We want our own 400 W AC servo motor for the web shop. It's for small machine builders and people refitting routers and packing machines, who run it from our 220 V drive (2.65 A lasting, 10.6 A peak). Plan on 100,000 a year. It needs 1.27 N m rated at 3,000 rpm, 4.45 N m peak and 6,000 rpm at most. The shaft takes 245 N sideways, 5 mm from its tip, and 74 N along it. Bearings should last 10,000 hours at rated speed. Position must be absolute within a turn, at least a million steps, over 5 V and one RS-485 pair.

It has to drop into existing machines: 60 mm square flange, 50 h7 pilot 3 mm proud, four M5 screws on a 70 mm circle put in from behind with a straight driver. The shaft is 14 h6, 30 mm long, with a 5 x 20 mm key, an M4 thread 15 deep in its end, and an oil seal. Behind the face we have 90 mm, within a 62 mm square except on the lead side, where it may reach 55 mm from the axis. Keep it under 1.4 kg. There are two leads, 300 ±50 mm, with latching 4.2 mm pitch plugs: 2 x 2 ways for power, 3 x 3 for the encoder. IP65 apart from the plugs, and air from -20 to 60 °C. I want full torque up to 40 °C on a 250 x 250 x 6 mm aluminium plate with the winding inside class B, and at least half the torque at 60 °C.

Parcels get thrown about and buyers pull on leads. A nicked shaft or a torn-out wire comes straight back to us, so deal with both. The factory builds small motors. Its press dies make one piece a stroke, and it has nobody to wind coils by hand.

## Design

**What the shaft asks for**

Rated power is 1.27 N m x 314 rad/s = 399 W, so the torque target fixes everything electrical. The mechanical case is 245 N near the shaft's tip. With bearing centres at 8.5 and 62.15 mm behind the mounting face, the load hangs 33.5 mm in front of the first one. The front bearing sees 245 x 87.15 / 53.65 = 398 N and the rear one 153 N.

A 6202 in front (7.65 kN) gives (7650/398)³ = 7,100 million turns, or 39,000 hours at 3,000 rpm. The rear 6000 (4.55 kN) also holds the shaft lengthwise. At worst it takes 74 N of push plus 75 N of spring, an equivalent load of about 0.56 x 153 + 1.6 x 149 = 324 N, which gives 15,000 hours. Bending in the 15 mm journal is about 25 MPa, and even tripled at the relief groove it's far under the 250 or so that C45 endures, so C45 is ample. Bearing size and the 14 mm shaft set the diameters, not strength.

**Poles, slots and who winds them**

The body is 60 mm square, so a 55 mm stator leaves 2.5 mm of housing at the flats. I compare two magnetic layouts. Four poles in twelve slots, with lapped coils, put half a pole's flux through the yoke: 1.06 T x 15.8 mm / 2 = 8.4 T mm, which needs 5.7 mm of iron at 1.46 T. Ten poles need only 2.3 mm. The extra 3.4 mm would come out of a slot 7.7 mm deep, and lapped end turns are longer too. Ten poles and twelve teeth win, with one coil on each tooth.

A one-piece stator has to be wound through the slot mouths at the bore. A needle lane of 2.5 mm would waste about 40% of a slot averaging 6 mm wide. I split the iron instead into a star, its teeth joined at the bore by 0.3 mm bridges, and a yoke ring pressed over it afterwards. A machine winds the teeth from outside, where the slots are about 8 mm wide, and copper reaches 58% of the lined slot. The price is that the bridges leak some magnet flux before they saturate.

Each coil has 64 turns of 0.475 mm wire, four coils in series per phase. With about 1.06 T in the gap and the magnets at 110 °C, the flux linkage is 0.933 x 256 x (2/π x 1.06 x 9.93 mm x 33 mm) = 0.0528 Wb. At 2.4 A that makes 1.5 x 5 x 0.0528 x 3.39 = 1.34 N m. Seal, bearings and iron take about 0.07, which leaves 1.27 and nothing spare. At 9.47 A, saturation should leave about 4.5.

The rotor carries twenty N50SH magnets in two rows, 3° apart. Twelve teeth and ten poles cog every 6°, so half a period of skew cancels the main ripple. A 0.15 mm sleeve of 304 holds the magnets and leaves 0.3 mm of air. At 6,000 rpm each magnet pulls 0.00253 x 628² x 0.0138 = 14 N, or about 9 MPa in the sleeve, where 304 yields at about 205.

**Heat**

Copper loses 3 x 2.4² x 2.2 Ω x 1.41 (hot) = 54 W. With some 20 W of iron and friction that makes about 74 W. The plate and body shed about 1.4 W/K, so in 40 °C air the frame reaches 93 °C and the winding about 120 °C. This is why the stator is potted in epoxy and shrunk into an aluminium housing with 0.09 mm of interference. Aluminium outgrows steel by 0.046 mm at the frame's 93 °C, so about half the grip remains, or 0.025 mm in H6's widest bore. The yoke's tolerance must still be set. It's also why the bearings have steel shields and not rubbing seals, whose drag would come out of a torque with no reserve. The oil seal and the cover keep dirt off them.

**Fitting it into the length**

From the face rearward come the front bearing (3 to 14 mm), stack (18.2 to 51.2), connection ring, rear bearing (58.15 to 66.15), encoder board (72.5) and cover (81). The rear bearing's boss reaches 2 mm into the potted winding end, inside the connection ring.

The rear bearing is fixed. Its outer ring stands 0.15 mm proud of its seat so that a plate clamps it, and the encoder hub clamps its inner ring. That holds the magnet's distance from the sensor. The front bearing floats against a wave washer of 50 to 75 N, and an O-ring keeps its ring from creeping.

For position, an optical disc would need clean assembly and a bigger disc. I use a 10 mm disc magnet on the shaft's end under a 21-bit angle sensor, and a steel disc in the cover screens it.

**Outside shape and water**

The housing is a 6063 extrusion with one section from end to end: four flats 40 mm wide and open corners over a 61 mm tube. An M5 head of 8.5 mm then clears the tube, as drawn, by 0.25 mm and the flats' edges by 0.5 mm. The encoder outlet's pad stops at the corner recess, so a straight driver reaches all four screws.

Flange, rear shield and cover are die-cast A380, which at this volume gives pockets, bosses and ribs for nothing more than draft. Seats and joint faces are turned. Three M3 screws and the cover's four M2.5 hold the rear. Four M3 hold the flange, their heads 1 mm below the mounting face.

Spigots seal on 1 mm O-rings in 0.8 mm rooms, and the power cap on a 1 mm silicone gasket squeezed to 0.8.

**Stamped, moulded and bought pieces**

With one piece a stroke, star, yoke and rotor sheets each get their own die. Half-sheared pegs lock 0.5 mm sheets into packs, so no one welds or glues stacks. That's 198 strokes a motor, 20 million a year, and the press hours for them must still be worked out. Insulators, carrier and power cap are moulded in glass-filled PBT, and liners and separators are cut from PET film. A four-layer connection ring joins 24 coil pins into three phases, which spares hand-routed joints; its tracks aren't drawn yet. Bearings, seals, magnets, screws and plugs are bought.

**Leads that get pulled**

The power lead has a crimped clamp behind its grommet, with an ear that can't pass the cap's hole. The earth core lies in a loop, so it comes taut last. The phase wires pass a silicone bush, which also dams the resin, and are soldered under the epoxy. The encoder lead is held in an M8 gland, with slack over the board so that the cover can be lifted.

**Assembly and service**

The wound star gets its yoke and connection ring, goes into the housing from the rear down to a step, and is wired and potted. The shield follows with its bearing. The magnetised rotor enters from the front between two centres, so it can't snap onto the teeth. Then come flange, hub, carrier, board, power cap, encoder cover, oil seal and key. A soft sleeve goes over shaft tip and key for the parcel. Four screws open the encoder for service, but the winding can't be repaired.

**Check against the brief**

- Rated and peak torque: to be tested. I estimate 1.27 and 4.5 N m, with no margin on the first and 1% on the second. If they fall short, the drive has a tenth more current, but 66 W of copper would then need a longer stack, for which 9 mm is free.
- 6,000 rpm: missed with cold magnets, to be tested with hot ones. Line back-voltage is √3 x 0.053 x 3,142 = 288 V peak hot, against 311 V from the supply. At -20 °C the magnets give about a sixth more, 336 V, which is beyond the supply. Fewer turns don't cure it: 58 a coil would take all of the drive's 2.65 A and still make 305 V, which leaves too little to drive the current. So before release the drive's software must weaken the field near top speed. With a guessed 4 mH a phase, still to be measured, 2 A (2.83 A peak) takes off √3 x 3,142 x 0.004 x 2.83 = 62 V. The model doesn't include this field weakening yet.
- Drive current: to be tested with the torque. I estimate 2.4 A of 2.65 and 9.47 of 10.6.
- Shaft loads and 10,000 hours: met by calculation, 15,000 at the rear bearing. Grease life is to be tested.
- Position: to be tested. A 21-bit sensor has 2.1 million steps, sent over one RS-485 pair on 5 V, but the board's chips aren't drawn.
- Flange, pilot, shaft, key, end thread and plugs: met, as given. Leads: met, 300 ±50 mm.
- Mounting screws: not shown. On true centres it's tight: 0.25 mm beside a plain head, 0.14 beside a knurled one of 8.72 mm, and the tube's tolerance (±0.3 mm on 61) can take 0.15. The tube must be slimmer.
- Size: met, 81 mm behind the face, 60.2 mm across with the label, and 47.5 mm to the lead side.
- Mass: met, about 1.1 kg.
- IP65: to be tested.
- Heat: to be tested. I expect 120 °C in the winding against 130 for class B. At 60 °C the frame may shed only 46 W, which leaves about 65% torque. There's no sensor in the winding, so the drive's overload limit has to guard it, set lower for air above 40 °C.
- Cold start at -20 °C: to be tested, since the FKM seals are stiff there.
- Parcel knocks and lead pull: to be tested. The sleeve leaves 2 mm of shaft bare in front of the pilot. It must grow to the pilot's face, with a rim wider than the 25 mm seal.

design.py (build123d, millimetres) builds the pieces and their assembly, and ends with product, the parts list, where each made piece names the folder of its shop programs. Its other words: bodies: what moves as one, the first standing still; joins: how the copies of a body hold; joints: a tree, each at 0 in the pose drawn; holds_by: the pair that keeps a setting, or hand, or load; flexible: thin and springy; cables: drawn only; order: each copy with the way it comes from, and how far; show: about six seconds of the product at work; stands: false if it is held, hung or bolted down; mounted: what a wall, door or bench holds; set: formed after fitting; comes_out: pulls right out; in_place: wound, tied or threaded where it sits; yearly: how many are made in a year; spec: the ratings, loads, sizes and flows of such a product; drives: what moves each axis; tools: tool points with their payload; tolerances: datums, sizes and fits that matter, by piece. Part 1 of 3:

FILE: design.py
"""AC servo motor, 220 V, 400 W, 60 mm flange, with keyed shaft, oil seal and two flying leads.

Stations (z) run from the mounting face to the rear; the leads leave on the +y side.
"""

from functools import cache
from math import atan2, cos, radians, sin, tan

from build123d import *


# Mounting face and shaft end, to the 60 mm servo frame
FRAME = 60
FLANGE_T, FLANGE_R = 7.5, 4.5
PILOT_D, PILOT_H = 50, 3  # h7
BOLT_CIRCLE, BOLT_D = 70, 5.5  # four M5 cap screws
SHAFT_D, SHAFT_OUT = 14, 30  # h6
KEY_W, KEY_L, KEYWAY_W, KEYWAY_DEPTH = 5, 20, 4.97, 3  # DIN 6885 AB in a keyway 5 P9
END_THREAD, END_THREAD_DEPTH = 4, 15
FACE_HEIGHT = 136

# Outside
HOUSING_END, SHIELD_END, FOOT_END, LENGTH = 62.5, 66, 70.5, 81
FLAT_W, TUBE_D, LUG_R, CREASE_R = 40, 61, 1.5, 0.8
TIE_ALONG, TIE_OUT = 16.5, 27
POCKET_W, POCKET_DEPTH = 7, 4
COVER_D, COVER_EDGE_R, FOOT_D, FOOT_NOTCH = 53.2, 1.5, 53.8, 13
LABEL_W, LABEL_L, LABEL_R, LABEL_T, LABEL_Z = 24, 35, 1, 0.2, 33.5
GUARD_START, GUARD_L, GUARD_WALL, GUARD_RIM_D = 5, 30.5, 1, 18.5
GUARD_DRAFT, GUARD_PINCH, GUARD_STOP_D = 0.6, 0.1, 7.4

# Castings and fits
STOCK, OUTER_DRAFT, INNER_DRAFT, CAST_R, ROOT_R = 0.3, 1.5, 3, 0.8, 0.5
LEAD_IN, PILOT_PLAY = 0.4, 0.02
BORE_D, STEP_D, SPIGOT_L, SPIGOT_WALL = 55, 54, 3.5, 2.3
CORD, GLAND_DEPTH, GLAND_W = 1, 0.8, 1.4  # O-ring rooms
COVER_SEAT_D, CARRIER_SEAT_D, REAR_SPIGOT_L = 48, 44, 3
COVER_ROOM_D, COVER_TOP = 47.2, 2
DOWEL_D, DOWEL_L, DOWEL_AT, DOWEL_FIT, DOWEL_HOLE_D, DOWEL_HOLE_DEPTH = 2, 8, (12.7, -27.6), 0.01, 2.1, 3
PITCH = {2: 0.4, 2.5: 0.45, 3: 0.5, 4: 0.7, 8: 1}
CLEARANCE = {2: 2.4, 2.5: 2.9, 3: 3.4}
DRILL_POINT = 140
TIE_DEPTH, COVER_TIE_DEPTH = 8, 7

# Bearings and seal: bore, outside, width, inner ring's outside
FRONT_BEARING, FRONT_BEARING_Z = (15, 35, 11, 21.4), 3
REAR_BEARING, RING_PROUD = (10, 26, 8, 15.1), 0.15  # it stands proud of its seat, so that the retainer clamps it
JOURNAL_FIT, SEAT_FIT = 0.005, 0.01  # k5 and H6, for bearings with C3 clearance
CREEP_GROOVE_Z, CREEP_GROOVE_W = 8, 1.3  # an O-ring keeps the floating front ring from creeping in its seat
SEAL_D, SEAL_W, SEAL_STOP_D = 25, 4, 22.6
WAVE_OD, WAVE_ID, WAVE_T, WAVE_ROOM, WAVE_SQUEEZE = 34.5, 28, 0.4, 1.1, 0.3
FRONT_BOSS_D, FRONT_BOSS_END, FLANGE_FLOOR_Z, RIB_T, RIB_TOP = 40.6, 13, 3, 1.8, 9
FACE_POCKET_R, FACE_POCKET_W, FACE_POCKET_ARC = 18.7, 6, 56
REAR_BOSS_D, REAR_LIP_D, REAR_LIP_T, SHIELD_T = 30.6, 22, 1.4, 3
SCREW_BOSS_D, SCREW_BOSS_Z = 5.6, 59.5
RETAINER_T, RETAINER_ID, RETAINER_OD, RETAINER_EAR_D, RETAINER_SCREW_R = 1.5, 21, 27.4, 6.2, 16.5

# Stator: 12 teeth
SHEET, SHEETS, STACK_Z = 0.5, 66, 18.2
LOCK_D, LOCK_H, LOCK_FIT, STAR_LOCK_R, YOKE_LOCK_R = 1.2, 0.25, 0.02, 21, 26.3  # half-sheared pegs, which lock each sheet into the next
TEETH, STATOR_BORE, SHRINK_FIT = 12, 31.6, 0.09
TOOTH_W, TOOTH_ROOT, TOOTH_TIP, TOOTH_FIT, YOKE_FLAT = 4.8, 16.7, 25.1, 0.02, 24.4
BRIDGE_T, BRIDGE_ARC, BRIDGE_START, PUNCH_R = 0.3, 5, 3, 0.25
LINER_T, LINER_PLAY, LINER_OVER, LINER_LIP, YOKE_PLAY = 0.18, 0.02, 1.5, 1.2, 0.15
INSULATOR_ID, INSULATOR_DRAFT, ARM_T, ARM_R, INNER_WALL_H, POST_W, POST_H = 32, 0.6, 1.6, 0.5, 3.5, 4.7, 4.9
PIN_PAD_OUT, PIN_PAD_W, PIN_PAD_H, GATE_STUB = 26.4, 9.4, 3.6, 0.1
PIN_D, PIN_L, PIN_DEPTH, PIN_CIRCLE_R, PIN_WAIST = 0.8, 5, 2.2, 25.6, 0.6
TURNS, COPPER_D, WIRE_D, WRAP_D, WRAP_H, END_TURNS = 64, 0.475, 0.53, 1.8, 0.8, (1.6, 3)
RING_OD, RING_ID, BOARD_T = 53.8, 34, 1
PHASE_PAD_R, PHASE_PAD_ANGLE, PHASE_HOLE_D, PIN_HOLE_D, CORE_PITCH = 20, 14, 1.1, 1, 2
POTTING_ID, POTTING_FRONT, POTTING_SKIRT, POTTING_REAR = 32.2, 14.4, 13, 58.7

# Rotor: 10 poles in two rows
POLES, SKEW = 10, 3
CORE_SEAT_D, CORE_FIT, CORE_FLAT, CORE_RIB_H = 16, 0.06, 12.4, 0.45
STACKING_HOLE_D, STACKING_HOLE_R = 2.5, 10.3
MAGNET_W, MAGNET_T, MAGNET_EDGE, MAGNET_CHAMFER, MAGNET_PLAY, GLUE_LINE = 8, 2.8, 2.25, 0.7, 0.02, 0.05
ROTOR_D, ROTOR_SLEEVE_T, BALANCE_T, BALANCE_D = 31, 0.15, 2, 30.6
SEAL_TRACK, JOURNAL_START = (-5, 1.5), 2.5  # the track is hardened, and 1 smaller than the bearing that passes over it
COLLAR_D, REAR_SHOULDER_D, RELIEF_W, RELIEF_DEPTH = 19, 13, 1.1, 0.25
SHAFT_END, HUB_THREAD_DEPTH = 65.6, 11

# Encoder
HUB_AF, HUB_COLLAR_D, HUB_COLLAR_L, HUB_END = 13, 12.6, 0.8, 71.2
HUB_PILOT_D, HUB_PILOT_L, HUB_THREAD, HUB_THREAD_L, HUB_NECK_D, HUB_NECK_L = 6, 3, 4, 5.4, 3.1, 1.6
DISC_D, DISC_T, DISC_Z = 10, 2.5, 69  # the magnet: about 80 mT at the sensor
BOARD_Z, BOARD_D, BOARD_FLAT, BOARD_HOLE_D = 72.5, 42, 14, 2.7
BOARD_SCREW_R, BOARD_SCREW_ANGLES = 17.5, (25, 155, 270)  # uneven, so that the board fits one way only
CARRIER_WALL, CARRIER_RIM, CARRIER_POST_D = 1.7, 0.8, 5.6
SOCKET_X, SOCKET_Y, SOCKET_BACK, SOCKET_SIZE, SOCKET_FIT = -3.7, 10.7, 1.6, (9.5, 4.05, 4.25), 0.04  # JST GH, five ways
BOARD_PLUG_SIZE, BOARD_PLUG_OUT, BOARD_PLUG_PITCH = (7.5, 5.7, 4.15), 2.4, 1.25
SCREEN_D, SCREEN_T = 42, 0.5

# Outlets
CAP_Z, CAP_W, CAP_L, CAP_H, CAP_WALL, CAP_BASE_T = 45.3, 32, 34, 11, 1.8, 2.2
CAP_SCREW_X, CAP_SCREW_Y, CAP_SCREW_DEPTH, CAP_LEDGE, CAP_CORNER, CAP_FOOT_D = 13, 14, 3.6, 1.2, 6.9, 4
SCOOP_X, SCOOP_FLOOR, SCOOP_FROM, SCOOP_TO = -6, 5.4, 20.5, 30
DIMPLE_D, DIMPLE_DEPTH, CAP_DIMPLE_Y, ELBOW_DIMPLE_Y = 2.4, 0.3, 5, 3
GASKET_T, GASKET_ROOM, GASKET_WEB, GASKET_CORNER = 1, 0.8, 3, 9.4
GROMMET_H, GROMMET_D, COLLAR_W, COLLAR_OUT = 5.8, 8, 10.4, 2
SLOT_W, SLOT_L, SLOT_Z = 4.4, 9, 57
BUSH_WALL, BUSH_SQUEEZE, WIRE_BUSH_L, WIRE_BUSH_FLOOR, WIRE_BUSH_EAR, LEAD_BUSH_L = 0.55, 0.1, 3, 1, 1, 9
GRIP_BORE, GRIP_T, GRIP_L, GRIP_EAR = 5.7, 0.5, 4, 3
EARTH_X, EARTH_Z, EARTH_ANGLE, LUG_T, LUG_L, EARTH_WASHER = 9.2, 40, 190, 0.8, 8.5, (5.6, 3.1, 1)
ELBOW_X, ELBOW_Z, PAD_Y, PAD_T, LEAD_HOLE_D = -9.8, 73.5, 30.5, 6.5, 6  # the pad ends at the corner recess, clear of the mounting screw's tool
ELBOW_W, ELBOW_L, ELBOW_BASE_T, ELBOW_SCREW_X, ELBOW_SCREW_Y, ELBOW_SCREW_DEPTH = 19.6, 14, 2.5, 7.6, 4.6, 4.2
TOWER_W, TOWER_CORNER, TOWER_TOP, OUTLET_TOP, CHAMBER_D, ELBOW_SEAL_D = 11, 3, 2, 47.5, 6.4, 9
GLAND_THREAD, GLAND_THREAD_L, GLAND_NECK_D, GLAND_NECK_L, GLAND_NUT_D, GLAND_NUT_L, GLAND_AF = 8, 4, 9.4, 5, 11, 8, 10

# Leads and plugs
POWER_LEAD_D, POWER_CORE_D, ENCODER_LEAD_D, ENCODER_CORE_D = 6, 1.4, 5, 0.8
POWER_PLUG_AT, POWER_PLUG_SLOPE, POWER_PLUG_ROLL = (-142.5, 70, -126.5), 15, -100
ENCODER_PLUG_AT, ENCODER_PLUG_SLOPE, ENCODER_PLUG_ROLL = (-79, 70, -85), 13, 20
WAY_PITCH, WAY_DEPTH, LOOSE_CORES, SHRINK_L, JACKET_END = 4.2, 9, 8.5, 25, 8
PLUG_W, PLUG_L, PLUG_NOSE, PLUG_LIP = 13, 14, 8, (1.2, 0.6)
SHELL_L, SHELL_W, SHELL_H, SHELL_GRIP, SHELL_TAIL_H, SHELL_SCREW = 19.5, 14.8, 8.2, 6, 5.6, (3.6, 4.7)

# Worked out
STACK_L = SHEET * SHEETS
STACK_END, STACK_MID = STACK_Z + STACK_L, STACK_Z + STACK_L / 2
SLOT_ANGLE = 360 / TEETH
TOOTH_ANGLES = [SLOT_ANGLE * (k + 0.5) for k in range(TEETH)]
FRONT_BEARING_END, REAR_BEARING_END = FRONT_BEARING_Z + FRONT_BEARING[2], SHIELD_END + RING_PROUD
REAR_BEARING_Z = REAR_BEARING_END - REAR_BEARING[2]
REAR_BOSS_Z = REAR_BEARING_Z - REAR_LIP_T
RING_Z = STACK_END + POST_H
WIRE_Z = RING_Z + BOARD_T + POWER_CORE_D / 2
OUTLET_Y = OUTLET_TOP - GLAND_NUT_D / 2
HALF = FRAME / 2


def polar(r, angle):
    return (r * cos(radians(angle)), r * sin(radians(angle)))


def around(points, count):
    """The points (x, y, and a corner radius if any), repeated round the axis."""
    turns = [radians(360 * k / count) for k in range(count)]
    return [(x * cos(a) - y * sin(a), x * sin(a) + y * cos(a), *r) for a in turns for x, y, *r in points]


def lean(height, angle):
    return height * tan(radians(angle))


BOLTS = around([polar(BOLT_CIRCLE / 2, 45)], 4)
TIES = around([(-TIE_ALONG, -TIE_OUT)], 4)
# At the rear the elbow's pad covers one lug, so the cover's screw takes the shield's place in the lug beside it
SHIELD_TIES = [(x, y) for x, y in TIES if y < FLAT_W / 2]
COVER_TIES = [(x, y) if y < FLAT_W / 2 else (-x, y) for x, y in around([(TIE_ALONG, -TIE_OUT)], 4)]
RETAINER_SCREWS = around([(0, RETAINER_SCREW_R)], 3)
BOARD_SCREWS = [polar(BOARD_SCREW_R, a) for a in BOARD_SCREW_ANGLES]
CAP_SCREWS = [(i * CAP_SCREW_X, j * CAP_SCREW_Y) for i in (-1, 1) for j in (-1, 1)]
ELBOW_SCREWS = [(i * ELBOW_SCREW_X, j * ELBOW_SCREW_Y) for i in (-1, 1) for j in (-1, 1)]
PINS = [polar(PIN_CIRCLE_R, way * SLOT_ANGLE / 4) for way in (-1, 1)]
ALL_PINS = around(PINS, TEETH)
PHASE_PADS = [polar(PHASE_PAD_R, 90 + way * PHASE_PAD_ANGLE) for way in (-1, 0, 1)]
CAP_PLANE = Plane((0, HALF, CAP_Z), x_dir=(1, 0, 0), z_dir=(0, 1, 0))
ELBOW_PLANE = Plane((ELBOW_X, PAD_Y, ELBOW_Z), x_dir=(1, 0, 0), z_dir=(0, 1, 0))


def outline(points, plane=Plane.XY):
    """A sketch through the points; a third number rounds that corner."""
    with BuildSketch(plane) as sketch:
        Polygon(*[p[:2] for p in points], align=None)
        for radius in sorted({p[2] for p in points if len(p) > 2}):
            corners = [Vector(*p[:2]) for p in points if p[2:] == (radius,)]
            fillet([v for v in sketch.vertices() if any((Vector(v) - c).length < 1e-6 for c in corners)], radius)
    return sketch.sketch


def section(points):
    """Half a section (radius, station), to be revolved."""
    return outline(points, Plane.XZ)


def drill_depth(size, depth):
    return depth + 2 * PITCH[size]


@cache
def tapped_hole(size, depth):
    """The room of a blind thread, from z = 0 downward."""
    core, deep = (size - PITCH[size]) / 2, drill_depth(size, depth)
    point = lean(core, 90 - DRILL_POINT / 2)
    with BuildPart() as hole:
        revolve(section([(0, 0), (size / 2, 0), (size / 2, -depth), (core, -depth), (core, -deep), (0, -deep - point)]), Axis.Z)
    return hole.part


def ring(outside, inside, height):
    with BuildPart() as part:
        with BuildSketch():
            Circle(outside / 2)
            Circle(inside / 2, mode=Mode.SUBTRACT)
        extrude(amount=height)
    return part.part


# ---------------------------------------------------------------- housing


def housing_outline(z):
    """Four flats with a lug at each edge, and the tube showing in the corner recesses."""
    with BuildSketch(Plane.XY.offset(z)) as sketch:
        RectangleRounded(FRAME, FLAT_W, LUG_R)
        RectangleRounded(FLAT_W, FRAME, LUG_R)
        with BuildSketch() as tube:
            Circle(TUBE_D / 2)
            Rectangle(FRAME - 2 * LUG_R, FRAME - 2 * LUG_R, mode=Mode.INTERSECT)
        add(tube.sketch_local)
        fillet([v for v in sketch.vertices() if abs(Vector(v).length - TUBE_D / 2) < 1e-4], CREASE_R)
    return sketch.sketch


def housing_bore():
    """From the rear face to the front: O-ring room, stator seat, the step that the stator stops on, flange seat."""
    bore, step, room = BORE_D / 2, STEP_D / 2, BORE_D / 2 + GLAND_DEPTH
    seat_end, edge = FLANGE_T + SPIGOT_L + 0.5, LEAD_IN * 0.75

    def mouth(z, way):
        return [(room + edge, z), (room, z + way * edge), (room, z + way * GLAND_W), (bore + edge, z + way * GLAND_W), (bore, z + way * (GLAND_W + edge))]

    return [*mouth(HOUSING_END, -1), (bore, STACK_Z), (step, STACK_Z), (step, seat_end + 1.5), (bore, seat_end), *mouth(FLANGE_T, 1)[::-1]]


def make_stator_housing():
    with BuildPart() as housing:
        extrude(housing_outline(FLANGE_T), HOUSING_END - FLANGE_T)
        revolve(section([(0, FLANGE_T), (0, HOUSING_END), *housing_bore()]), Axis.Z, mode=Mode.SUBTRACT)
        with Locations([Location((x, y, FLANGE_T), (180, 0, 0)) for x, y in TIES], [(x, y, HOUSING_END) for x, y in SHIELD_TIES]):
            add(tapped_hole(3, TIE_DEPTH), mode=Mode.SUBTRACT)
        with Locations([(x, y, HOUSING_END) for x, y in COVER_TIES]):
            add(tapped_hole(2.5, COVER_TIE_DEPTH), mode=Mode.SUBTRACT)
        with Locations((*DOWEL_AT, HOUSING_END)):
            Hole(DOWEL_HOLE_D / 2, DOWEL_HOLE_DEPTH)
        # Under the power cap: its threads, the slot for the phase wires and the earth thread
        with Locations([CAP_PLANE.location * Pos(p) for p in CAP_SCREWS]):
            add(tapped_hole(2, CAP_SCREW_DEPTH), mode=Mode.SUBTRACT)
        with BuildSketch(CAP_PLANE):
            with Locations((0, CAP_Z - SLOT_Z)):
                SlotOverall(SLOT_L, SLOT_W)
            with Locations((EARTH_X, CAP_Z - EARTH_Z)):
                Circle(3 / 2)
        extrude(amount=-HALF / 2, mode=Mode.SUBTRACT)
    return housing.part


@cache
def flange_casting():
    front, boss_end, spigot_end = -PILOT_H - STOCK, FRONT_BOSS_END + STOCK, FLANGE_T + SPIGOT_L + STOCK
    pilot, spigot, seal, seat, stop = PILOT_D / 2 + STOCK, BORE_D / 2 + STOCK, SEAL_D / 2 - STOCK, FRONT_BEARING[1] / 2 - STOCK, SEAL_STOP_D / 2 - STOCK
    stop_front, stop_rear = SEAL_W - PILOT_H - STOCK, FRONT_BEARING_Z - WAVE_ROOM + STOCK
    boss, wall = FRONT_BOSS_D / 2, BORE_D / 2 - SPIGOT_WALL
    with BuildPart() as casting:
        with BuildSketch(Plane.XY.offset(FLANGE_T + STOCK)):
            RectangleRounded(FRAME, FRAME, FLANGE_R)
        extrude(amount=-FLANGE_T - 2 * STOCK, taper=OUTER_DRAFT)
        revolve(section([(0, front), (pilot, front), (pilot + lean(PILOT_H, INNER_DRAFT), -STOCK), (spigot + lean(SPIGOT_L, INNER_DRAFT), FLANGE_T + STOCK),
                         (spigot, spigot_end), (0, spigot_end)]), Axis.Z)
        # Cored out behind, round the bearing boss
        revolve(section([(0, FLANGE_FLOOR_Z), (wall - lean(spigot_end - FLANGE_FLOOR_Z, INNER_DRAFT), FLANGE_FLOOR_Z, CAST_R), (wall, spigot_end), (0, spigot_end)]), Axis.Z, mode=Mode.SUBTRACT)
        boss_root = boss + lean(boss_end - FLANGE_FLOOR_Z, INNER_DRAFT)
        revolve(section([(0, FLANGE_FLOOR_Z), (boss_root + 2 * CAST_R, FLANGE_FLOOR_Z - 0.5), (boss_root + 2 * CAST_R, FLANGE_FLOOR_Z), (boss_root, FLANGE_FLOOR_Z, CAST_R), (boss, boss_end), (0, boss_end)]), Axis.Z)
        with BuildSketch(Plane.XY.offset(RIB_TOP)):
            with PolarLocations((boss + wall) / 2, 4, 45):
                Rectangle(wall - boss + 1, RIB_T)
        extrude(amount=FLANGE_FLOOR_Z - RIB_TOP - 0.5, taper=-INNER_DRAFT)
        fillet(casting.edges(Select.NEW), ROOT_R)
        revolve(section([(0, front), (seal, front), (seal - lean(SEAL_W, INNER_DRAFT), stop_front), (stop - 0.1, stop_front), (stop, stop_rear),
                         (seat - lean(boss_end - stop_rear, 2.2), stop_rear, CAST_R), (seat, boss_end), (0, boss_end)]), Axis.Z, mode=Mode.SUBTRACT)
        # Four pockets in the pilot's face
        with BuildSketch(Plane.XY.offset(front)):
            for k in range(4):
                with BuildLine(mode=Mode.PRIVATE) as path:
                    CenterArc((0, 0), FACE_POCKET_R, 90 * k - FACE_POCKET_ARC / 2, FACE_POCKET_ARC)
                SlotArc(path.edges()[0], FACE_POCKET_W)
        extrude(amount=-front, taper=2 * INNER_DRAFT, mode=Mode.SUBTRACT)
        fillet(casting.faces().filter_by(Plane.XY).filter_by_position(Axis.Z, -0.01, 0.01).edges(), CAST_R)
        # Screw pockets, open to the sides
        with BuildSketch(Plane.XY.offset(POCKET_DEPTH)):
            with PolarLocations(0, 4):
                with Locations((-TIE_ALONG, -TIE_OUT - POCKET_W / 2)):
                    SlotOverall(2 * POCKET_W, POCKET_W, rotation=90)
        extrude(amount=-POCKET_DEPTH - STOCK, taper=-INNER_DRAFT, mode=Mode.SUBTRACT)
    return casting.part


def flange_turning():
    """The turned faces: seal seat, mounting side, housing side, bearing seat."""
    pilot, spigot, seal, seat, stop = PILOT_D / 2, (BORE_D - PILOT_PLAY) / 2, SEAL_D / 2, (FRONT_BEARING[1] + SEAT_FIT) / 2, SEAL_STOP_D / 2
    spigot_end, spring_z, c = FLANGE_T + SPIGOT_L, FRONT_BEARING_Z - WAVE_ROOM, LEAD_IN
    seal_seat = [(seal + c, -PILOT_H), (seal, c - PILOT_H), (seal, SEAL_W - PILOT_H), (stop, SEAL_W - PILOT_H)]
    front = [(pilot - c, -PILOT_H), (pilot, c - PILOT_H), (pilot, 0)]
    rear = [(spigot - c, spigot_end), (spigot, spigot_end - c), (spigot, FLANGE_T)]
    bearing_seat = [(seat + c, FRONT_BOSS_END), (seat, FRONT_BOSS_END - c), (seat, spring_z), (stop, spring_z)]
    return seal_seat, front, rear, bearing_seat


def make_front_flange():
    seal_seat, front, rear, bearing_seat = flange_turning()
    between = (FRONT_BOSS_D + BORE_D) / 4
    with BuildPart() as flange:
        add(flange_casting())
        revolve(section([*seal_seat[::-1], *front, (FRAME, 0), (FRAME, FLANGE_T), *rear[::-1], (between, rear[0][1]), (between, FRONT_BOSS_END), *bearing_seat]), Axis.Z, mode=Mode.INTERSECT)
        with Locations((0, 0, CREEP_GROOVE_Z)):
            Cylinder(FRONT_BEARING[1] / 2 + GLAND_DEPTH, CREEP_GROOVE_W, mode=Mode.SUBTRACT)
        with Locations(BOLTS):
            Hole(BOLT_D / 2)
        with Locations(TIES):
            Hole(CLEARANCE[3] / 2)
    return flange.part


@cache
def shield_casting():
    spigot_front, spigot_rear, floor = HOUSING_END - SPIGOT_L - STOCK, SHIELD_END + REAR_SPIGOT_L + STOCK, SHIELD_END - SHIELD_T
    spigot, wall, boss, face = BORE_D / 2 + STOCK, BORE_D / 2 - SPIGOT_WALL, REAR_BOSS_D / 2, SHIELD_END + STOCK
    outer, inner, seat, lip = COVER_SEAT_D / 2 + STOCK, CARRIER_SEAT_D / 2 - STOCK, REAR_BEARING[1] / 2 - STOCK, REAR_LIP_D / 2 - STOCK
    with BuildPart() as casting:
        extrude(housing_outline(face), HOUSING_END - STOCK - face, taper=OUTER_DRAFT)
        with Locations((0, 0, face)):
            Hole(spigot - 1)
        # Spigots, plate and bearing boss
        revolve(section([(lip - 0.1, REAR_BOSS_Z), (boss, REAR_BOSS_Z), (boss + lean(floor - REAR_BOSS_Z, INNER_DRAFT), floor, CAST_R),
                         (wall - lean(floor - spigot_front, 2 * INNER_DRAFT), floor, CAST_R), (wall, spigot_front), (spigot, spigot_front),
                         (spigot + lean(SPIGOT_L, INNER_DRAFT), HOUSING_END - STOCK), (spigot, face), (outer + lean(REAR_SPIGOT_L, INNER_DRAFT), face), (outer, spigot_rear),
                         (inner, spigot_rear), (inner - lean(REAR_SPIGOT_L, 2 * INNER_DRAFT), face, CAST_R), (seat, face),
                         (seat - lean(REAR_BEARING[2], INNER_DRAFT), REAR_BEARING_Z + STOCK, CAST_R), (lip, REAR_BEARING_Z + STOCK)]), Axis.Z)
        with BuildSketch(Plane.XY.offset(SCREW_BOSS_Z)):
            with Locations(RETAINER_SCREWS, BOARD_SCREWS):
                Circle(SCREW_BOSS_D / 2)
        extrude(amount=floor - SCREW_BOSS_Z + 0.5, taper=-INNER_DRAFT)
    return casting.part


def shield_turning():
    """The turned faces: housing side, cover side, carrier and bearing seats."""
    spigot, outer, inner = (BORE_D - PILOT_PLAY) / 2, (COVER_SEAT_D - PILOT_PLAY) / 2, CARRIER_SEAT_D / 2
    seat, start, end, c = (REAR_BEARING[1] + SEAT_FIT) / 2, HOUSING_END - SPIGOT_L, SHIELD_END + REAR_SPIGOT_L, LEAD_IN
    front = [(spigot - c, start), (spigot, start + c), (spigot, HOUSING_END)]
    rear = [(outer - c, end), (outer, end - c), (outer, SHIELD_END)]
    seats = [(inner + c, end), (inner, end - c), (inner, SHIELD_END), (seat + c, SHIELD_END), (seat, SHIELD_END - c), (seat, REAR_BEARING_Z),
             (REAR_LIP_D / 2, REAR_BEARING_Z), (REAR_LIP_D / 2, REAR_BOSS_Z - 1)]
    return front, rear, seats


def make_rear_shield():
    front, rear, seats = shield_turning()
    between = BORE_D / 2 - 2 * SPIGOT_WALL
    with BuildPart() as shield:
        add(shield_casting())
        revolve(section([(between, seats[-1][1]), (between, front[0][1]), *front, (FRAME, HOUSING_END), (FRAME, SHIELD_END), *rear[::-1], *seats]), Axis.Z, mode=Mode.INTERSECT)
        for places, d in ((SHIELD_TIES, CLEARANCE[3]), (COVER_TIES, CLEARANCE[2.5]), (RETAINER_SCREWS + BOARD_SCREWS, 2.5), ([DOWEL_AT], DOWEL_D)):
            with Locations([(x, y, SHIELD_END) for x, y in places]):
                Hole(d / 2)
    return shield.part


def lead_core():
    """The lead's hole as cast, which the drill opens"""
    with BuildPart() as pin:
        with BuildSketch(ELBOW_PLANE.offset(1)):
            Circle(LEAD_HOLE_D / 2 - STOCK)
        extrude(amount=-HALF / 2, taper=OUTER_DRAFT)
    return pin.part


@cache
def cover_casting():
    mouth, ceiling, seat_end = SHIELD_END - STOCK, LENGTH - COVER_TOP, SHIELD_END + SPIGOT_L
    with BuildPart() as casting:
        with BuildSketch(Plane.XY.offset(mouth)) as foot:
            Circle(FOOT_D / 2)
            for turn, hand in ((0, 1), (90, 1), (180, -1), (270, 1)):
                with Locations(Rot(0, 0, turn) * Pos(hand * (FLAT_W / 2 - FOOT_NOTCH) / 2, -HALF * 0.75)):
                    Rectangle(FLAT_W / 2 + FOOT_NOTCH, HALF / 2)
            fillet([v for v in foot.vertices() if max(abs(v.X), abs(v.Y)) < HALF - 1e-4], CREASE_R)
            fillet([v for v in foot.vertices() if max(abs(v.X), abs(v.Y)) > HALF - 1e-4], LUG_R)
        extrude(amount=FOOT_END - mouth)
        draft(casting.faces().filter_by(Plane.XY, reverse=True), Plane.XY.offset(mouth), OUTER_DRAFT)
        revolve(section([(0, mouth), (COVER_D / 2, mouth), (COVER_D / 2 - lean(LENGTH - mouth, OUTER_DRAFT), LENGTH, COVER_EDGE_R), (0, LENGTH)]), Axis.Z)
        # Pad for the encoder elbow
        top, edge, web = PAD_Y + STOCK + lean(LENGTH - mouth, OUTER_DRAFT), ELBOW_X - ELBOW_W / 2 - 0.4, ELBOW_X - LEAD_HOLE_D / 2 - COVER_TOP
        pad = [(FOOT_NOTCH, HALF / 2), (FOOT_NOTCH, top, 0.6), (edge, top, 0.6), (edge, PAD_Y - PAD_T, LUG_R), (web, PAD_Y - PAD_T, CAST_R), (web, HALF / 2)]
        extrude(outline(pad, Plane.XY.offset(mouth)), LENGTH - mouth - 0.3, dir=(0, 0, 1), taper=OUTER_DRAFT)
        revolve(section([(0, mouth), (COVER_ROOM_D / 2 + lean(seat_end - mouth, INNER_DRAFT), mouth),
                         (COVER_ROOM_D / 2 - lean(ceiling - seat_end, INNER_DRAFT), ceiling, 2 * CAST_R), (0, ceiling)]), Axis.Z, mode=Mode.SUBTRACT)
        add(lead_core(), mode=Mode.SUBTRACT)
    return casting.part


def cover_turning():
    """O-ring room and seat for the shield's spigot"""
    seat, room, edge, end = COVER_SEAT_D / 2, COVER_SEAT_D / 2 + GLAND_DEPTH, LEAD_IN * 0.75, SHIELD_END + SPIGOT_L
    return [(room + edge, SHIELD_END), (room, SHIELD_END + edge), (room, SHIELD_END + GLAND_W), (seat + edge, SHIELD_END + GLAND_W),
            (seat, SHIELD_END + GLAND_W + edge), (seat, end), (seat - 1, end)]


def make_encoder_cover():
    seat = cover_turning()
    with BuildPart() as cover:
        add(cover_casting())
        revolve(section([(0, SHIELD_END - 1), (FRAME, SHIELD_END - 1), (FRAME, SHIELD_END), *seat, (0, seat[-1][1])]), Axis.Z, mode=Mode.SUBTRACT)
        split(bisect_by=ELBOW_PLANE, keep=Keep.BOTTOM)
        with Locations([(x, y, FOOT_END) for x, y in COVER_TIES]):
            Hole(CLEARANCE[2.5] / 2)
        with Locations((*DOWEL_AT, SHIELD_END)):
            Hole(DOWEL_HOLE_D / 2, DOWEL_HOLE_DEPTH)
        with Locations([ELBOW_PLANE.location * Pos(p) for p in ELBOW_SCREWS]):
            add(tapped_hole(2, ELBOW_SCREW_DEPTH), mode=Mode.SUBTRACT)
        with Locations(ELBOW_PLANE.location):
            Hole(LEAD_HOLE_D / 2, HALF / 2)
    return cover.part


def make_label():
    with BuildPart() as label:
        with BuildSketch():
            RectangleRounded(LABEL_W, LABEL_L, LABEL_R)
        extrude(amount=LABEL_T)
    return label.part


# ---------------------------------------------------------------- stator


def star_outline():
    """Teeth joined at the bore by thin bridges, which saturate."""
    side = [(TOOTH_TIP, TOOTH_W / 2), (TOOTH_ROOT, TOOTH_W / 2), (TOOTH_ROOT, BRIDGE_START), polar(STATOR_BORE / 2 + BRIDGE_T, (SLOT_ANGLE - BRIDGE_ARC) / 2)]
    return around([*[(x, -y, PUNCH_R) for x, y in side[::-1]], *[(x, y, PUNCH_R) for x, y in side]], TEETH)


def yoke_outline():
    """The yoke's inside: a flat for each coil, with a notch that takes the tooth's tip."""
    side = [(TOOTH_TIP - TOOTH_FIT, TOOTH_W / 2 + TOOTH_FIT, PUNCH_R), (YOKE_FLAT, TOOTH_W / 2 + TOOTH_FIT, PUNCH_R)]
    return around([*[(x, -y, r) for x, y, r in side[::-1]], *side, (YOKE_FLAT, lean(YOKE_FLAT, SLOT_ANGLE / 2), PUNCH_R)], TEETH)


STAR_LOCKS, YOKE_LOCKS = around([(STAR_LOCK_R, 0)], TEETH), around([(YOKE_LOCK_R, 0)], TEETH // 2)


def interlocked(end_sheet, locks):
    """Where a pack's end sheet has holes, the others have a pit below and a peg above, which is pressed into the next sheet."""
    with BuildPart() as sheet:
        add(end_sheet)
        with BuildSketch(Plane.XY.offset(LOCK_H)):
            with Locations(locks):
                Circle((LOCK_D + LOCK_FIT) / 2)
        extrude(amount=SHEET)
    return sheet.part


def make_star_end_lamination():
    with BuildPart() as star:
        extrude(outline(star_outline()), SHEET, dir=(0, 0, 1))
        Hole(STATOR_BORE / 2)
        with Locations(STAR_LOCKS):
            Hole(LOCK_D / 2)
    return star.part


def make_stator_star_lamination():
    return interlocked(make_star_end_lamination(), STAR_LOCKS)


def make_yoke_end_lamination():
    with BuildPart() as yoke:
        with BuildSketch():
            Circle((BORE_D + SHRINK_FIT) / 2)
            add(outline(yoke_outline()), mode=Mode.SUBTRACT)
        extrude(amount=SHEET)
        with Locations(YOKE_LOCKS):
            Hole(LOCK_D / 2)
    return yoke.part


def make_stator_yoke_lamination():
    return interlocked(make_yoke_end_lamination(), YOKE_LOCKS)


# Coil and liner lie along x as on their tooth, and a separator as in its slot, with z = 0 at the middle of the stack; the insulators stand on z = 0.
LINER_FROM, LINER_TO, LINER_Y, LINER_L = TOOTH_ROOT + LINER_PLAY, YOKE_FLAT - YOKE_PLAY, TOOTH_W / 2 + LINER_PLAY, STACK_L + 2 * LINER_OVER
COIL_FROM, COIL_TO, POST_OUT = LINER_FROM + LINER_T, LINER_TO - LINER_T, TOOTH_TIP - 0.05
WINDOW_W, WINDOW_L, WINDOW_R = 2 * (LINER_Y + LINER_T), STACK_L + 2 * ARM_T, ARM_T - LINER_OVER
SEPARATOR_L, SEPARATOR_GAP = LINER_L + 2 * LINER_OVER, (LINER_T + LINER_PLAY) / 2
SEPARATOR_FROM, SEPARATOR_TO = (x / cos(radians(SLOT_ANGLE / 2)) for x in (LINER_FROM, LINER_TO))
LIP_ENDS = (LINER_FROM + LINER_LIP, LINER_TO - LINER_LIP)
# A coil's flank lies on the liner's lips, and between them on the separator: how far along the tooth, and how far off the slot's middle
COIL_FLANK = [(COIL_FROM, SEPARATOR_GAP + LINER_T), (LIP_ENDS[0] + 0.1, SEPARATOR_GAP + LINER_T), (LIP_ENDS[0] + 0.6, SEPARATOR_GAP),
              (LIP_ENDS[1] - 0.6, SEPARATOR_GAP), (LIP_ENDS[1] - 0.1, SEPARATOR_GAP + LINER_T), (COIL_TO, SEPARATOR_GAP + LINER_T)]


def twelve_flats(apothem, z=0):
    return outline(around([(apothem, lean(apothem, SLOT_ANGLE / 2))], TEETH), Plane.XY.offset(z))


def off_middle(x, gap):
    """The point at x along a tooth that lies gap short of the slot's middle."""
    return (x, lean(x, SLOT_ANGLE / 2) - gap / cos(radians(SLOT_ANGLE / 2)))


def in_slot(points):
    """The outline of a slot's two halves, from the points of one half as they lie beside its tooth."""
    c, s = polar(1, -SLOT_ANGLE / 2)
    half = [(x * c - y * s, x * s + y * c, *r) for x, y, *r in points]
    return [*half, *[(x, -y, *r) for x, y, *r in half[::-1] if y < -1e-6]]


def make_slot_liner():
    """Film round one side of a coil: floor, tooth and yoke. Both edges turn in as lips, which lap the separator; so the coil is wrapped all round."""
    def skin(depth, radius):
        floor, top, side, gap = LINER_FROM + depth, LINER_TO - depth, LINER_Y + depth, SEPARATOR_GAP + depth
        return [off_middle(LIP_ENDS[0], gap), (*off_middle(floor, gap), radius), (floor, side, radius), (top, side, radius), (*off_middle(top, gap), radius), off_middle(LIP_ENDS[1], gap)]

    with BuildPart() as liner:
        extrude(outline([*skin(0, 2 * LINER_T), *skin(LINER_T, LINER_T)[::-1]]), LINER_L / 2, both=True)
    return liner.part


def make_phase_separator():
    """Film between the two coils in a slot; it runs on between their end turns."""
    with BuildPart() as separator:
        with Locations((SEPARATOR_FROM, 0, 0)):
            Box(SEPARATOR_TO - SEPARATOR_FROM, LINER_T, SEPARATOR_L, align=(Align.MIN, Align.CENTER, Align.CENTER))
    return separator.part


@cache
def make_front_insulator():
    """A ring with an arm on each tooth. The chamfered posts lead the yoke's notches onto the teeth, and keep it off the liners."""
    half, on_side = TOOTH_W / 2, (Align.MAX, Align.CENTER)
    with BuildPart() as arm:
        extrude(outline([(-half, 0), (half, 0), (half, ARM_T, ARM_R), (-half, ARM_T, ARM_R)], Plane.YZ.offset(TOOTH_ROOT - 0.1)), LINER_TO - TOOTH_ROOT + 0.1, dir=(1, 0, 0))
        with BuildSketch():
            with Locations((POST_OUT, 0)):
                Rectangle(POST_OUT - COIL_TO, POST_W, align=on_side)
        extrude(amount=POST_H, taper=INSULATOR_DRAFT)
        chamfer(arm.faces().sort_by(Axis.Z)[-1].edges().sort_by(Axis.X)[1:], LEAD_IN)
    with BuildPart() as insulator:
        with BuildSketch():
            add(twelve_flats(TOOTH_ROOT))
            with PolarLocations(COIL_FROM, TEETH):
                Rectangle(2 * LINER_T, POST_W, align=on_side)
        extrude(amount=INNER_WALL_H, taper=INSULATOR_DRAFT)
        with BuildSketch():
            Circle(INSULATOR_ID / 2)
        extrude(amount=INNER_WALL_H, taper=-INSULATOR_DRAFT, mode=Mode.SUBTRACT)
        with PolarLocations(0, TEETH):
            add(arm.part)
    return insulator.part


def make_terminal_pin():
    """Its waist anchors it in the rear insulator, which is moulded round it."""
    r, waist = PIN_D / 2, PIN_WAIST / 2
    with BuildPart() as pin:
        revolve(section([(0, 0), (r, 0), (r, 0.6), (waist, 0.7), (waist, 1.3), (r, 1.4), (r, PIN_L - 0.15), (r - 0.15, PIN_L), (0, PIN_L)]), Axis.Z)
    return pin.part


def make_rear_insulator():
    """As the front one, with a pad for two pins at each post; the yoke stops on the pads, the connection ring on the posts."""
    with BuildPart() as insulator:
        add(make_front_insulator())
        with BuildSketch():
            with PolarLocations((YOKE_FLAT + PIN_PAD_OUT) / 2, TEETH):
                Rectangle(PIN_PAD_OUT - YOKE_FLAT, PIN_PAD_W)
        extrude(amount=PIN_PAD_H, taper=INSULATOR_DRAFT)
        with Locations([(x, y, PIN_PAD_H - PIN_DEPTH) for x, y in ALL_PINS]):
            add(make_terminal_pin(), mode=Mode.SUBTRACT)
    return insulator.part


def coil_body():
    with BuildPart() as body:
        for x, gap in COIL_FLANK:
            build = off_middle(x, gap)[1] - WINDOW_W / 2
            end_turns = END_TURNS[0] + (END_TURNS[1] - END_TURNS[0]) * (x - COIL_FROM) / (COIL_TO - COIL_FROM)
            with BuildSketch(Plane.YZ.offset(x)):
                RectangleRounded(WINDOW_W + 2 * build, WINDOW_L + 2 * end_turns, WINDOW_R + build)
        loft(ruled=True)
    return body.part


def make_coil():
    """Wound in six layers, 58 % copper; both ends are wrapped round the pins and soldered."""
    pad_top = STACK_L / 2 + PIN_PAD_H
    with BuildPart() as coil:
        add(coil_body())
        with BuildSketch(Plane.YZ):
            RectangleRounded(WINDOW_W, WINDOW_L, WINDOW_R)
        extrude(amount=FRAME, mode=Mode.SUBTRACT)
        chamfer(coil.faces().filter_by(Plane.YZ).edges(), LINER_T)
        for x, y in PINS:
            with BuildSketch(Plane.YZ.offset(COIL_TO - 1)):
                with Locations((y, pad_top + WIRE_D / 2 + 0.02)):
                    Circle(WIRE_D / 2)
            extrude(amount=x - COIL_TO + 1 - PIN_D * 0.75)
            with Locations((x, y, pad_top)):
                add(ring(WRAP_D, PIN_D + 0.04, WRAP_H))
    return coil.part


def make_connection_ring():
    with BuildPart() as board:
        add(ring(RING_OD, RING_ID, BOARD_T))
        with PolarLocations(PIN_CIRCLE_R, 2 * TEETH, SLOT_ANGLE / 4):
            Hole(PIN_HOLE_D / 2)
        with Locations(PHASE_PADS):
            Hole(PHASE_HOLE_D / 2)
    return board.part


def phase_way(side):
    """In plan, a phase wire from the housing's slot to its pad; side is 1, 0 or -1."""
    return [(side * CORE_PITCH, BORE_D / 2 + 0.4), (side * CORE_PITCH, PIN_CIRCLE_R), PHASE_PADS[1 - side]]


def make_potting():
    """Epoxy, cast under vacuum over every bare live part. The housing stands on a tapered plug, which shuts its front and forms that face;
    a second plug fills the bore from behind, and the wire bush shuts the slot. The resin also fills the slots and the turns"""
    inside, end = POTTING_ID / 2, STACK_L / 2
    with BuildPart() as pole:
        add(coil_body())
        for x0, x1, width, z0 in ((COIL_TO - 0.1, POST_OUT, TOOTH_W, -end - POST_H), (COIL_TO - 1, PIN_PAD_OUT + GATE_STUB, PIN_PAD_W, 0)):
            with Locations((x0, 0, z0)):
                Box(x1 - x0, width, end + POST_H - z0, align=(Align.MIN, Align.CENTER, Align.MIN))
    with BuildPart() as filled:
        extrude(twelve_flats(YOKE_FLAT), LINER_L / 2, both=True)
        extrude(twelve_flats(COIL_FROM + 0.02), end + INNER_WALL_H, both=True)
        with PolarLocations(0, TEETH):
            add(pole.part)
    near, far, side = LINER_TO + LINER_PLAY, YOKE_FLAT - LINER_PLAY, PIN_PAD_W / 2 + 0.2
    web = outline(in_slot([off_middle(near, 0), (near, side), (far, side), off_middle(far, 0)]))
    with BuildPart() as resin:
        revolve(section([(inside + lean(STACK_Z - POTTING_FRONT, OUTER_DRAFT), POTTING_FRONT), (FRONT_BEARING[1] / 2 + 0.4, POTTING_FRONT), (FRONT_BOSS_D / 2 + 2, POTTING_SKIRT),
                         (STEP_D / 2, POTTING_SKIRT), (STEP_D / 2, STACK_Z), (inside, STACK_Z)]), Axis.Z)
        revolve(section([(inside, STACK_END), (BORE_D / 2, STACK_END), (BORE_D / 2, POTTING_REAR), (inside + lean(POTTING_REAR - STACK_END, OUTER_DRAFT), POTTING_REAR)]), Axis.Z)
        with Locations(Location((0, 0, STACK_MID), SLOT_ANGLE / 2)):
            add(filled.part, mode=Mode.SUBTRACT)
        # Between the liners and the yoke
        with BuildSketch(Plane.XY.offset(STACK_MID)):
            with PolarLocations(0, TEETH):
                add(web)
        extrude(amount=LINER_L / 2 + 0.2, both=True)
        with Locations((0, 0, STACK_MID)), PolarLocations(0, TEETH):
            add(make_phase_separator(), mode=Mode.SUBTRACT)
        with Locations((0, 0, RING_Z)):
            add(ring(RING_OD, RING_ID, BOARD_T), mode=Mode.SUBTRACT)
        with BuildSketch(Plane.XY.offset(RING_Z)):
            with PolarLocations(PIN_CIRCLE_R, 2 * TEETH, SLOT_ANGLE / 4):
                Circle(PIN_D / 2)
        extrude(amount=STACK_END + PIN_PAD_H - PIN_DEPTH + PIN_L - RING_Z, mode=Mode.SUBTRACT)
        with BuildSketch(Plane.XY.offset(RING_Z + BOARD_T)):
            for way in map(phase_way, (1, 0, -1)):
                for a, b in zip(way, way[1:]):
                    SlotCenterPoint((Vector(a) + Vector(b)) / 2, b, POWER_CORE_D + 0.8)
        extrude(amount=POWER_CORE_D, mode=Mode.SUBTRACT)
        with BuildSketch(CAP_PLANE):
            with Locations((0, CAP_Z - SLOT_Z)):
                SlotOverall(SLOT_L + BUSH_SQUEEZE, SLOT_W + BUSH_SQUEEZE)
        extrude(amount=-WIRE_BUSH_L, mode=Mode.SUBTRACT)
    return resin.part


# ---------------------------------------------------------------- rotor


def shaft_profile():
    """Output end and seal track, front journal, collar, knurled core seat, shoulder, rear journal."""
    out, front, collar, core = SHAFT_D / 2, (FRONT_BEARING[0] + JOURNAL_FIT) / 2, COLLAR_D / 2, (CORE_SEAT_D + CORE_FIT) / 2
    shoulder, rear, c = REAR_SHOULDER_D / 2, (REAR_BEARING[0] + JOURNAL_FIT) / 2, LEAD_IN
    core_from, core_to = STACK_Z - BALANCE_T, STACK_END + BALANCE_T + 1.5
    output_side = [(out - c, -SHAFT_OUT), (out, c - SHAFT_OUT), (out, SEAL_TRACK[1]), (front, JOURNAL_START), (front, FRONT_BEARING_END), (collar, FRONT_BEARING_END)]
    encoder_side = [(rear - c, SHAFT_END), (rear, SHAFT_END - c), (rear, REAR_BEARING_Z),
                    (shoulder, REAR_BEARING_Z), (shoulder, core_to), (core - c, core_to), (core, core_to - 1), (core, core_from), (collar, core_from)]
    return output_side, encoder_side


RELIEFS = [(FRONT_BEARING[0], FRONT_BEARING_END - RELIEF_W), (REAR_BEARING[0], REAR_BEARING_Z)]


def make_shaft():
    output_side, encoder_side = shaft_profile()
    with BuildPart() as shaft:
        revolve(section([(0, -SHAFT_OUT), *output_side, *encoder_side[::-1], (0, SHAFT_END)]), Axis.Z)
        for d, z in RELIEFS:
            with Locations((0, 0, z)):
                add(ring(d + 1, d - 2 * RELIEF_DEPTH, RELIEF_W), mode=Mode.SUBTRACT)
        for place, size, depth, mouth in ((Location((0, 0, -SHAFT_OUT), (180, 0, 0)), END_THREAD, END_THREAD_DEPTH, END_THREAD), (Pos(0, 0, SHAFT_END), HUB_THREAD, HUB_THREAD_DEPTH, HUB_PILOT_D)):
            with Locations(place):
                add(tapped_hole(size, depth), mode=Mode.SUBTRACT)
                CounterSinkHole(1, mouth / 2 + LEAD_IN, mouth, 60)
        with Locations((0, 0, SHAFT_END)):
            Hole(HUB_PILOT_D / 2, HUB_PILOT_L)
        with BuildSketch(Plane.XZ.offset(SHAFT_D / 2 - KEYWAY_DEPTH)):
            with Locations((0, -SHAFT_OUT)):
                SlotOverall(2 * KEY_L, KEYWAY_W, rotation=90)
        extrude(amount=KEY_W, mode=Mode.SUBTRACT)
    return shaft.part


def make_key():
    with BuildPart() as key:
        with BuildSketch():
            SlotOverall(2 * KEY_L, KEY_W, rotation=90)
            split(bisect_by=Plane.XZ, keep=Keep.BOTTOM)
        extrude(amount=KEY_W)
        chamfer(key.faces().filter_by(Axis.Z).edges(), 0.25)
    return key.part


def rotor_outline():
    """A flat for each magnet, with a rib between the chamfers of neighbours."""
    foot = MAGNET_W / 2 - MAGNET_CHAMFER + MAGNET_PLAY
    side = [(CORE_FLAT, foot, PUNCH_R), (CORE_FLAT + CORE_RIB_H, foot + CORE_RIB_H, PUNCH_R)]
    return around([*[(x, -y, r) for x, y, r in side[::-1]], *side], POLES)


# The holes lie half the skew off a rib, so that two packs, one turned over, are skewed when the press tool's pins pass through both.
STACKING_HOLES = around([polar(STACKING_HOLE_R, 180 / POLES + SKEW / 2)], POLES // 2)
ROTOR_LOCKS = around([polar(STACKING_HOLE_R, -180 / POLES)], POLES // 2)


def make_rotor_end_lamination():
    with BuildPart() as core:
        extrude(outline(rotor_outline()), SHEET, dir=(0, 0, 1))
        Hole(CORE_SEAT_D / 2)
        with Locations(STACKING_HOLES):
            Hole(STACKING_HOLE_D / 2)
        with Locations(ROTOR_LOCKS):
            Hole(LOCK_D / 2)
    return core.part


def make_rotor_lamination():
    return interlocked(make_rotor_end_lamination(), ROTOR_LOCKS)


def make_magnet():
    """A loaf section, magnetised square to its base."""
    y = MAGNET_W / 2
    with BuildPart() as magnet:
        with BuildSketch() as loaf:
            with BuildLine():
                Polyline((MAGNET_EDGE, y), (0, y), (0, -y), (MAGNET_EDGE, -y))
                ThreePointArc((MAGNET_EDGE, -y), (MAGNET_T, 0), (MAGNET_EDGE, y))
            make_face()
            chamfer(loaf.vertices().group_by(Axis.X)[0], MAGNET_CHAMFER)
        extrude(amount=STACK_L / 2, dir=(0, 0, 1))
    return magnet.part


def make_magnet_sleeve():
    """The rear balance ring leads it over the magnets, which leave it 0.1 a side for glue, 0.05 at the least."""
    return ring(ROTOR_D, ROTOR_D - 2 * ROTOR_SLEEVE_T, STACK_L + 2 * BALANCE_T)


def make_balance_ring():
    """The finished rotor is balanced in both rings to G2.5 (1.1 g mm). A hole 4 across and 1.5 deep takes off 1.9 g mm; the holes differ from rotor to rotor and aren't drawn"""
    return ring(BALANCE_D, CORE_SEAT_D, BALANCE_T)


def guard_outline(z, grow):
    """Round the shaft and over the key."""
    key_top = SHAFT_D / 2 - KEYWAY_DEPTH + KEY_W
    with BuildSketch(Plane.XY.offset(z)) as sketch:
        Circle(SHAFT_D / 2 + grow)
        RectangleRounded(KEY_W + 0.6 + 2 * grow, key_top + 0.3 + grow, 0.4 + grow, align=(Align.CENTER, Align.MAX))
        fillet([v for v in sketch.vertices() if abs(Vector(v).length - SHAFT_D / 2 - grow) < 1e-4 and v.Y < -1], 0.4)
    return sketch.sketch


GUARD_MOUTH = lean(SHAFT_OUT - GUARD_START - LEAD_IN, GUARD_DRAFT) - GUARD_PINCH

def make_shipping_sleeve():
    """It narrows toward its closed end, and so pinches the shaft's tip."""
    floor, tip, stop = GUARD_WALL - GUARD_L, GUARD_START - SHAFT_OUT, GUARD_STOP_D / 2
    with BuildPart() as guard:
        extrude(guard_outline(0, GUARD_MOUTH + GUARD_WALL), -GUARD_L, taper=GUARD_DRAFT)
        fillet(guard.faces().sort_by(Axis.Z)[0].edges(), GUARD_WALL * 0.8)
        with BuildSketch():
            Circle(GUARD_RIM_D / 2)
        extrude(amount=-GUARD_WALL, taper=GUARD_DRAFT)
        extrude(guard_outline(0, GUARD_MOUTH), floor, taper=GUARD_DRAFT, mode=Mode.SUBTRACT)
        fillet(guard.faces().filter_by(Plane.XY).sort_by(Axis.Z)[1].edges(), 0.3)
        # A ring on its floor stops on the shaft's end
        revolve(section([(stop + 0.1, floor), (stop, tip), (stop - 0.7, tip), (stop - 0.8, floor)]), Axis.Z)
    return guard.part


# ---------------------------------------------------------------- bearings and seals


def make_inner_ring(size):
    bore, _, width, shoulder = size
    with BuildPart() as inner:
        add(ring(shoulder, bore, width))
        chamfer([e for e in inner.edges().filter_by(GeomType.CIRCLE) if e.radius < bore / 2 + 0.1], 0.3)
    return inner.part


def make_outer_ring(size):
    """Its steel shields don't rub, as the oil seal and the cover keep the dirt out."""
    _, outside, width, shoulder = size
    with BuildPart() as outer:
        add(ring(outside, shoulder + 0.1, width))
        chamfer([e for e in outer.edges().filter_by(GeomType.CIRCLE) if e.radius > outside / 2 - 0.1], 0.3)
        with Locations((0, 0, 0), (0, 0, width - 0.3)):
            add(ring(outside * 0.86, shoulder, 0.3), mode=Mode.SUBTRACT)
    return outer.part


def make_wave_washer():
    """Three waves."""
    swing = (WAVE_ROOM + WAVE_SQUEEZE - WAVE_T) / 2
    rims = [Edge.make_spline([Vector(*polar(d / 2, a), (WAVE_ROOM - WAVE_T) / 2 + swing * cos(radians(3 * a))) for a in range(0, 360, 10)], periodic=True) for d in (WAVE_ID, WAVE_OD)]
    with BuildPart() as washer:
        add(Solid.extrude(Face.make_surface_from_curves(*rims), (0, 0, WAVE_T)))
    return washer.part


def make_oil_seal():
    """Rubber over a steel case; the sprung lip faces outward, toward the machine's oil."""
    out, shaft = SEAL_D / 2 + 0.1, SHAFT_D / 2
    with BuildPart() as seal:
        revolve(section([(out, 0), (out, SEAL_W - 0.4), (out - 0.3, SEAL_W), (shaft + 0.3, SEAL_W), (shaft + 0.5, SEAL_W - 1.4), (shaft - 0.2, 1), (shaft + 0.5, 0.3),
                         (shaft + 2, 0.3), (shaft + 2, SEAL_W - 1.2), (out - 1.4, SEAL_W - 1.2), (out - 1.4, 0)]), Axis.Z)
    return seal.part


def make_o_ring(bore):
    with BuildPart() as seal:
        Torus((bore + CORD) / 2, CORD / 2)
    return seal.part


def retainer_outline():
    """Three ears, with hollows between them for the carrier's posts."""
    ear = RETAINER_SCREW_R + RETAINER_EAR_D / 2
    side = [(RETAINER_EAR_D / 2, ear, RETAINER_EAR_D / 2 - 0.1), (RETAINER_EAR_D / 2 + 0.6, RETAINER_OD / 2, 1.5), (*polar(RETAINER_OD / 2 / cos(radians(20)), 50), RETAINER_OD / 4)]
    return around([*side[::-1], *[(-x, y, r) for x, y, r in side]], 3)


def make_bearing_retainer():
    with BuildPart() as plate:
        extrude(outline(retainer_outline()), RETAINER_T, dir=(0, 0, 1))
        Hole(RETAINER_ID / 2)
        with Locations(RETAINER_SCREWS):
            Hole(CLEARANCE[2.5] / 2)
    return plate.part


# ---------------------------------------------------------------- encoder

HUB_NECK_Z = REAR_BEARING_END - HUB_PILOT_L - HUB_NECK_L
HUB_TIP = HUB_NECK_Z - HUB_THREAD_L


def hub_profile():
    """Thread, pilot and collar; the chamfer of the hexagon; the magnet's pocket."""
    stem, pilot, collar, corners, pocket, c = HUB_THREAD / 2, (HUB_PILOT_D - PILOT_PLAY) / 2, HUB_COLLAR_D / 2, HUB_AF * 0.6, DISC_D / 2 + 0.03, 0.3
    pilot_end, collar_end, slope = HUB_NECK_Z + HUB_NECK_L, REAR_BEARING_END + HUB_COLLAR_L, lean(corners - collar, 30)
    outside = [(stem - LEAD_IN, HUB_TIP), (stem, HUB_TIP + LEAD_IN), (stem, pilot_end), (pilot - c, pilot_end), (pilot, pilot_end + c), (pilot, REAR_BEARING_END),
               (collar, REAR_BEARING_END), (collar, collar_end), (corners, collar_end + slope)]
    rim = [(collar, HUB_END), (corners, HUB_END - slope)]
    cup = [(pocket + c, HUB_END), (pocket, HUB_END - c), (pocket, DISC_Z), (0, DISC_Z)]
    return outside, rim, cup


def make_encoder_hub():
    """It screws into the shaft with 0.7 N m, and clamps the rear bearing's inner ring."""
    outside, rim, cup = hub_profile()
    with BuildPart() as hub:
        with BuildSketch(Plane.XY.offset(HUB_TIP)):
            RegularPolygon(HUB_AF / 2, 6, major_radius=False)
        extrude(amount=HUB_END - HUB_TIP)
        revolve(section([(0, HUB_TIP), *outside, *rim[::-1], *cup]), Axis.Z, mode=Mode.INTERSECT)
        with Locations((0, 0, HUB_NECK_Z)):
            add(ring(HUB_PILOT_D, HUB_NECK_D, HUB_NECK_L), mode=Mode.SUBTRACT)
    return hub.part


def make_encoder_magnet():
    with BuildPart() as magnet:
        Cylinder(DISC_D / 2, DISC_T, align=(Align.CENTER, Align.CENTER, Align.MIN))
        chamfer(magnet.edges().filter_by(GeomType.CIRCLE), 0.25)
    return magnet.part


def make_board_carrier():
    """It stands in the shield's spigot; its rim centres the board, and so the sensor."""
    out, high, draft = CARRIER_SEAT_D / 2 - 0.04, BOARD_Z - SHIELD_END, 0.6
    inside, rebate = out - CARRIER_WALL, BOARD_D / 2 + 0.06
    with BuildPart() as carrier:
        revolve(section([(inside, 0), (out - 0.3, 0), (out - lean(high, draft), 0.3), (out, high + CARRIER_RIM), (rebate + 0.02, high + CARRIER_RIM), (rebate, high),
                         (inside + lean(high, draft), high)]), Axis.Z)
        with BuildSketch():
            for angle in BOARD_SCREW_ANGLES:
                with Locations(Rot(0, 0, angle)):
                    with Locations((BOARD_SCREW_R, 0)):
                        Circle(CARRIER_POST_D / 2)
                        Rectangle(inside + 0.5 - BOARD_SCREW_R, CARRIER_POST_D / 2 + 0.8, align=(Align.MIN, Align.CENTER))
        extrude(amount=high, taper=draft)
        with BuildSketch():
            with Locations(BOARD_SCREWS):
                Circle(CLEARANCE[2.5] / 2)
        extrude(amount=high, taper=-draft, mode=Mode.SUBTRACT)
    return carrier.part


def make_encoder_board():
    with BuildPart() as board:
        with BuildSketch():
            Circle(BOARD_D / 2)
            with Locations((0, BOARD_FLAT)):
                Rectangle(BOARD_D, BOARD_D, align=(Align.CENTER, Align.MIN), mode=Mode.SUBTRACT)
            with Locations(BOARD_SCREWS):
                Circle(BOARD_HOLE_D / 2, mode=Mode.SUBTRACT)
        extrude(amount=BOARD_T)
    return board.part


def board_plug_nose(tight=0):
    (width, length, height), depth = BOARD_PLUG_SIZE, SOCKET_SIZE[1]
    with BuildPart() as nose:
        with Locations((0, depth, 0.6)):
            Box(width - 0.6 + tight, length - BOARD_PLUG_OUT, height - 1.8 + tight, align=(Align.CENTER, Align.MAX, Align.MIN))
            with Locations((0, 0, height - 1.8)):
                Box(width / 2, length - BOARD_PLUG_OUT, 0.7, align=(Align.CENTER, Align.MAX, Align.MIN))
    return nose.part


def make_board_socket():
    with BuildPart() as socket:
        Box(*SOCKET_SIZE, align=(Align.CENTER, Align.MIN, Align.MIN))
        add(board_plug_nose(), mode=Mode.SUBTRACT)
    return socket.part


def make_board_plug():
    width, _, height = BOARD_PLUG_SIZE
    with BuildPart() as plug:
        add(board_plug_nose(SOCKET_FIT))
        with Locations((0, SOCKET_SIZE[1], 0.2)):
            Box(width, BOARD_PLUG_OUT, height, align=(Align.CENTER, Align.MIN, Align.MIN))
    return plug.part
